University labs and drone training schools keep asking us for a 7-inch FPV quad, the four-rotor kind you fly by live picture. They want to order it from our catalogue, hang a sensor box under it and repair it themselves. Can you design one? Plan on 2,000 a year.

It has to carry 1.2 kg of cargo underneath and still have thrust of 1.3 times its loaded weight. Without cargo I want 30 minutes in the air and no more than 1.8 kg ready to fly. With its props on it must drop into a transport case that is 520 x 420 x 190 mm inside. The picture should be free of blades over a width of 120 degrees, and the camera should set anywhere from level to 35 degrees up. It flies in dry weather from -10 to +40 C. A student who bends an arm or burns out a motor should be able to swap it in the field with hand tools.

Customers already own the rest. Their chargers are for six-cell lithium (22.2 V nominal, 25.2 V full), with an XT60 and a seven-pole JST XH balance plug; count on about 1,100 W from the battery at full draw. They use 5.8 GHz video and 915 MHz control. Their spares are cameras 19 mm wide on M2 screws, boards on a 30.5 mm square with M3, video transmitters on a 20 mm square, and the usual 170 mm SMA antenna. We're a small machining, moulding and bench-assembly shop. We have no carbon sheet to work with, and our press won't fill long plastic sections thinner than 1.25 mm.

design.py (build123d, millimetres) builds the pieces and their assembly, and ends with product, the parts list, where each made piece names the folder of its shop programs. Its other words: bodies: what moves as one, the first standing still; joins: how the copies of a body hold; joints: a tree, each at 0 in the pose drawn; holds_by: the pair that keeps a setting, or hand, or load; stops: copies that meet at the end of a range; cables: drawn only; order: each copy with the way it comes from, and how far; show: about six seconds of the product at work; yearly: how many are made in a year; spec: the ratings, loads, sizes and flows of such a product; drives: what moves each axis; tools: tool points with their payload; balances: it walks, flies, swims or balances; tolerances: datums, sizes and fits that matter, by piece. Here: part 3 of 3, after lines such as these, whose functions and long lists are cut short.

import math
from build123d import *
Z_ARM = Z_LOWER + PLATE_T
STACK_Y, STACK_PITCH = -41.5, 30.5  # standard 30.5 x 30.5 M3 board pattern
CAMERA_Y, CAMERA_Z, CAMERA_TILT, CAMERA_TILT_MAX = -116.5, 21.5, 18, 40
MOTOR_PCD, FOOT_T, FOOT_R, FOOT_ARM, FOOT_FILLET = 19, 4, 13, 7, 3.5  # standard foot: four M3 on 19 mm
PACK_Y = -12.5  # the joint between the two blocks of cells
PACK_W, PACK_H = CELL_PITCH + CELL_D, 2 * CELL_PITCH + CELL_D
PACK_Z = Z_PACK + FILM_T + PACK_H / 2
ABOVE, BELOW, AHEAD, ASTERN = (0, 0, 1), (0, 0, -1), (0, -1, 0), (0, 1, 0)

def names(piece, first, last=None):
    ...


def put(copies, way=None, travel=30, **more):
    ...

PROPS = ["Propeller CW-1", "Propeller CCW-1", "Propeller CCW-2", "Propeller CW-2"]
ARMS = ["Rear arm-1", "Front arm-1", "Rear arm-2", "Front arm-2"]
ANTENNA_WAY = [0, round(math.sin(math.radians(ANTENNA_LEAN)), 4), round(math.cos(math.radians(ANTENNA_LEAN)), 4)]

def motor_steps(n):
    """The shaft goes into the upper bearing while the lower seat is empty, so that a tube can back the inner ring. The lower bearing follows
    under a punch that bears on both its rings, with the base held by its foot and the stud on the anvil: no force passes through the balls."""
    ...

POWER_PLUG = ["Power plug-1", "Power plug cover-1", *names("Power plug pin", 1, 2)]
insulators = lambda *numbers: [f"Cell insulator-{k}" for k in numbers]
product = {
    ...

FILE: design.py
    "order": [
        {"group": "deck", "steps": [put("Middle plate-1"), put(names("Press nut", 1, 8), ABOVE), put(names("Stack screw", 1, 4), BELOW)]},

        put("Lower plate-1"), put(names("Inner arm screw", 1, 4), BELOW),  # these four stand up as pilots for the arms and the deck
        *(put(arm_copy, ABOVE) for arm_copy in ARMS), put("@deck", ABOVE), put(names("Outer arm screw", 1, 4), BELOW),
        put(names("Short standoff", 1, 6) + names("Long standoff", 1, 2), ABOVE), put(names("Standoff screw", 1, 4), BELOW),
        *(step for n in range(1, 5) for step in motor_steps(n)),
        {"group": "nose", "steps": [put(["Camera-1", "Camera glass-1"]), put("Camera plate-1", (-1, 0, 0)), put("Camera plate-2", (1, 0, 0)),
                                    *(put(names(piece, k, k + 1), (side, 0, 0)) for piece in ("Spring washer", "Camera screw") for k, side in ((1, -1), (3, 1)))]},
        put("@nose", ABOVE, 40),
        # All fourteen leads are soldered on at the bench. One half of each motor plug comes with its motor and is mated on the arm
        {"group": "speed controller", "steps": [put("Speed controller board-1"), put("Link connector-1", BELOW), put("Capacitor-1", ABOVE), put(POWER_PLUG, ABOVE),
                                                *(put([f"Motor plug pair-{n}", *names("Motor plug cover", 2 * n - 1, 2 * n)], ABOVE) for n in range(1, 5)),
                                                put(names("Grommet", 1, 4), ABOVE)]},
        put("@speed controller", ABOVE), put("Lead tie-1", in_place="threaded"),
        {"group": "flight controller", "steps": [put("Flight controller board-1"), put("Link connector-2", BELOW), put(["Radio connector-1", "Video connector-1", "Camera connector-1"], ABOVE),
                                                 put(names("Grommet", 5, 8), ABOVE)]},
        put("@flight controller", ABOVE), put(names("Stack nut", 1, 4), ABOVE),
        put("Video transmitter-1", ABOVE), put(names("Transmitter screw", 1, 4), BELOW), put("Foam tape-1", ABOVE), put("Receiver-1", ABOVE),
        {"group": "tail", "steps": [put("Tail mount-1"), put("SMA jack-1", [-v for v in ANTENNA_WAY]),
                                    *(put(copy, ANTENNA_WAY) for copy in ("SMA washer-1", "SMA nut-1", "Video antenna-1")), put("Control antenna-1", BELOW)]},
        put("@tail", ABOVE, 40),
        put(names("Tape wrap", 1, 8), in_place="wound"),
        put("Top plate-1", path=[[0, 0, 4], [-0.5, -14.5, 0], [-2, -22, 33]]),  # its window goes over the power plug
        put(names("Top screw", 1, 8), ABOVE), put("Battery pad-1", ABOVE),
        {"group": "pack", "steps": [
            {"group": "rear block", "steps": [
                put(names("Cell spacer", 1, 2)), put(names("Cell", 1, 6), AHEAD, 80), put(insulators(3, 4), ASTERN), put(insulators(1, 2, 5, 6), AHEAD),
                put(["Terminal strip-1", "Bridge strip-1"], ASTERN)]},
            {"group": "front block", "steps": [
                put(names("Cell spacer", 3, 4)), put(names("Cell", 7, 12), AHEAD, 80), put(insulators(9, 10), ASTERN), put(insulators(7, 8, 11, 12), AHEAD),
                put(["Bridge strip-2", "Pair strip-1"], AHEAD)]},
            # The links and their sense wires go on while the blocks stand side by side; then the front block is turned onto the rear one
            put("@rear block"), put(names("Fold link", 1, 3), AHEAD), put("Middle sheet-1", (1, 0, 0), 50),
            put("@front block", (-1, 0, 0), turn={"at": [-PACK_W / 2 - 0.1, PACK_Y, PACK_Z], "axis": [0, 0, -1], "angle": 180}),
            put("Groove liner-1", (1, 0, 0)), put("Front sheet-1", AHEAD),
            put(["Pack socket-1", "Pack socket cover-1"], AHEAD), put(["Balance lead-1", "Balance plug-1"], AHEAD),  # they come with their leads, which are laid in now
            put("Joint band-1", in_place="wound"), put("Rear sheet-1", ASTERN), put("Rear end pad-1", ASTERN), put("Front end pad-1", AHEAD, 6), put("Lead seal-1", in_place="poured"),
            put("Pack film-1", in_place="wound")]},  # slid on and shrunk tight, so that it grips all twelve cells
        put("@pack", ABOVE, 80),
        put(["Front strap-1", "Front strap loop-1"], in_place="wound"), put(["Rear strap-1", "Rear strap loop-1"], in_place="wound"),
        put(PROPS, ABOVE), put(names("Propeller nut", 1, 4), ABOVE),
    ],
    "show": [
        {"move": {"camera tilt": -CAMERA_TILT}, "seconds": 0.6},
        {"move": {"camera tilt": CAMERA_TILT_MAX - CAMERA_TILT}, "seconds": 0.9},
        {"move": {f"rotor {n}": 360 for n in range(1, 5)}, "seconds": 1.5, "steady": True},
        {"move": {f"rotor {n}": 2520 for n in range(1, 5)}, "seconds": 3, "steady": True},
    ],
    "spec": {"grams": 1450, "volts": 22.2, "watts": 1100, "mates": [["Middle plate-1", f"holes {STACK_PITCH}"], ["Motor base-1", f"PCD {MOTOR_PCD}"]],
             "loads": [*({"on": f"Motor base-{n}", "newtons": 25, "way": list(ABOVE)} for n in range(1, 5)),  # a rotor's full thrust
                       {"on": "Lower plate-1", "newtons": 35, "way": list(BELOW), "at": [0, STACK_Y, Z_ARM]}]},  # the payload's strap at 3 g
}
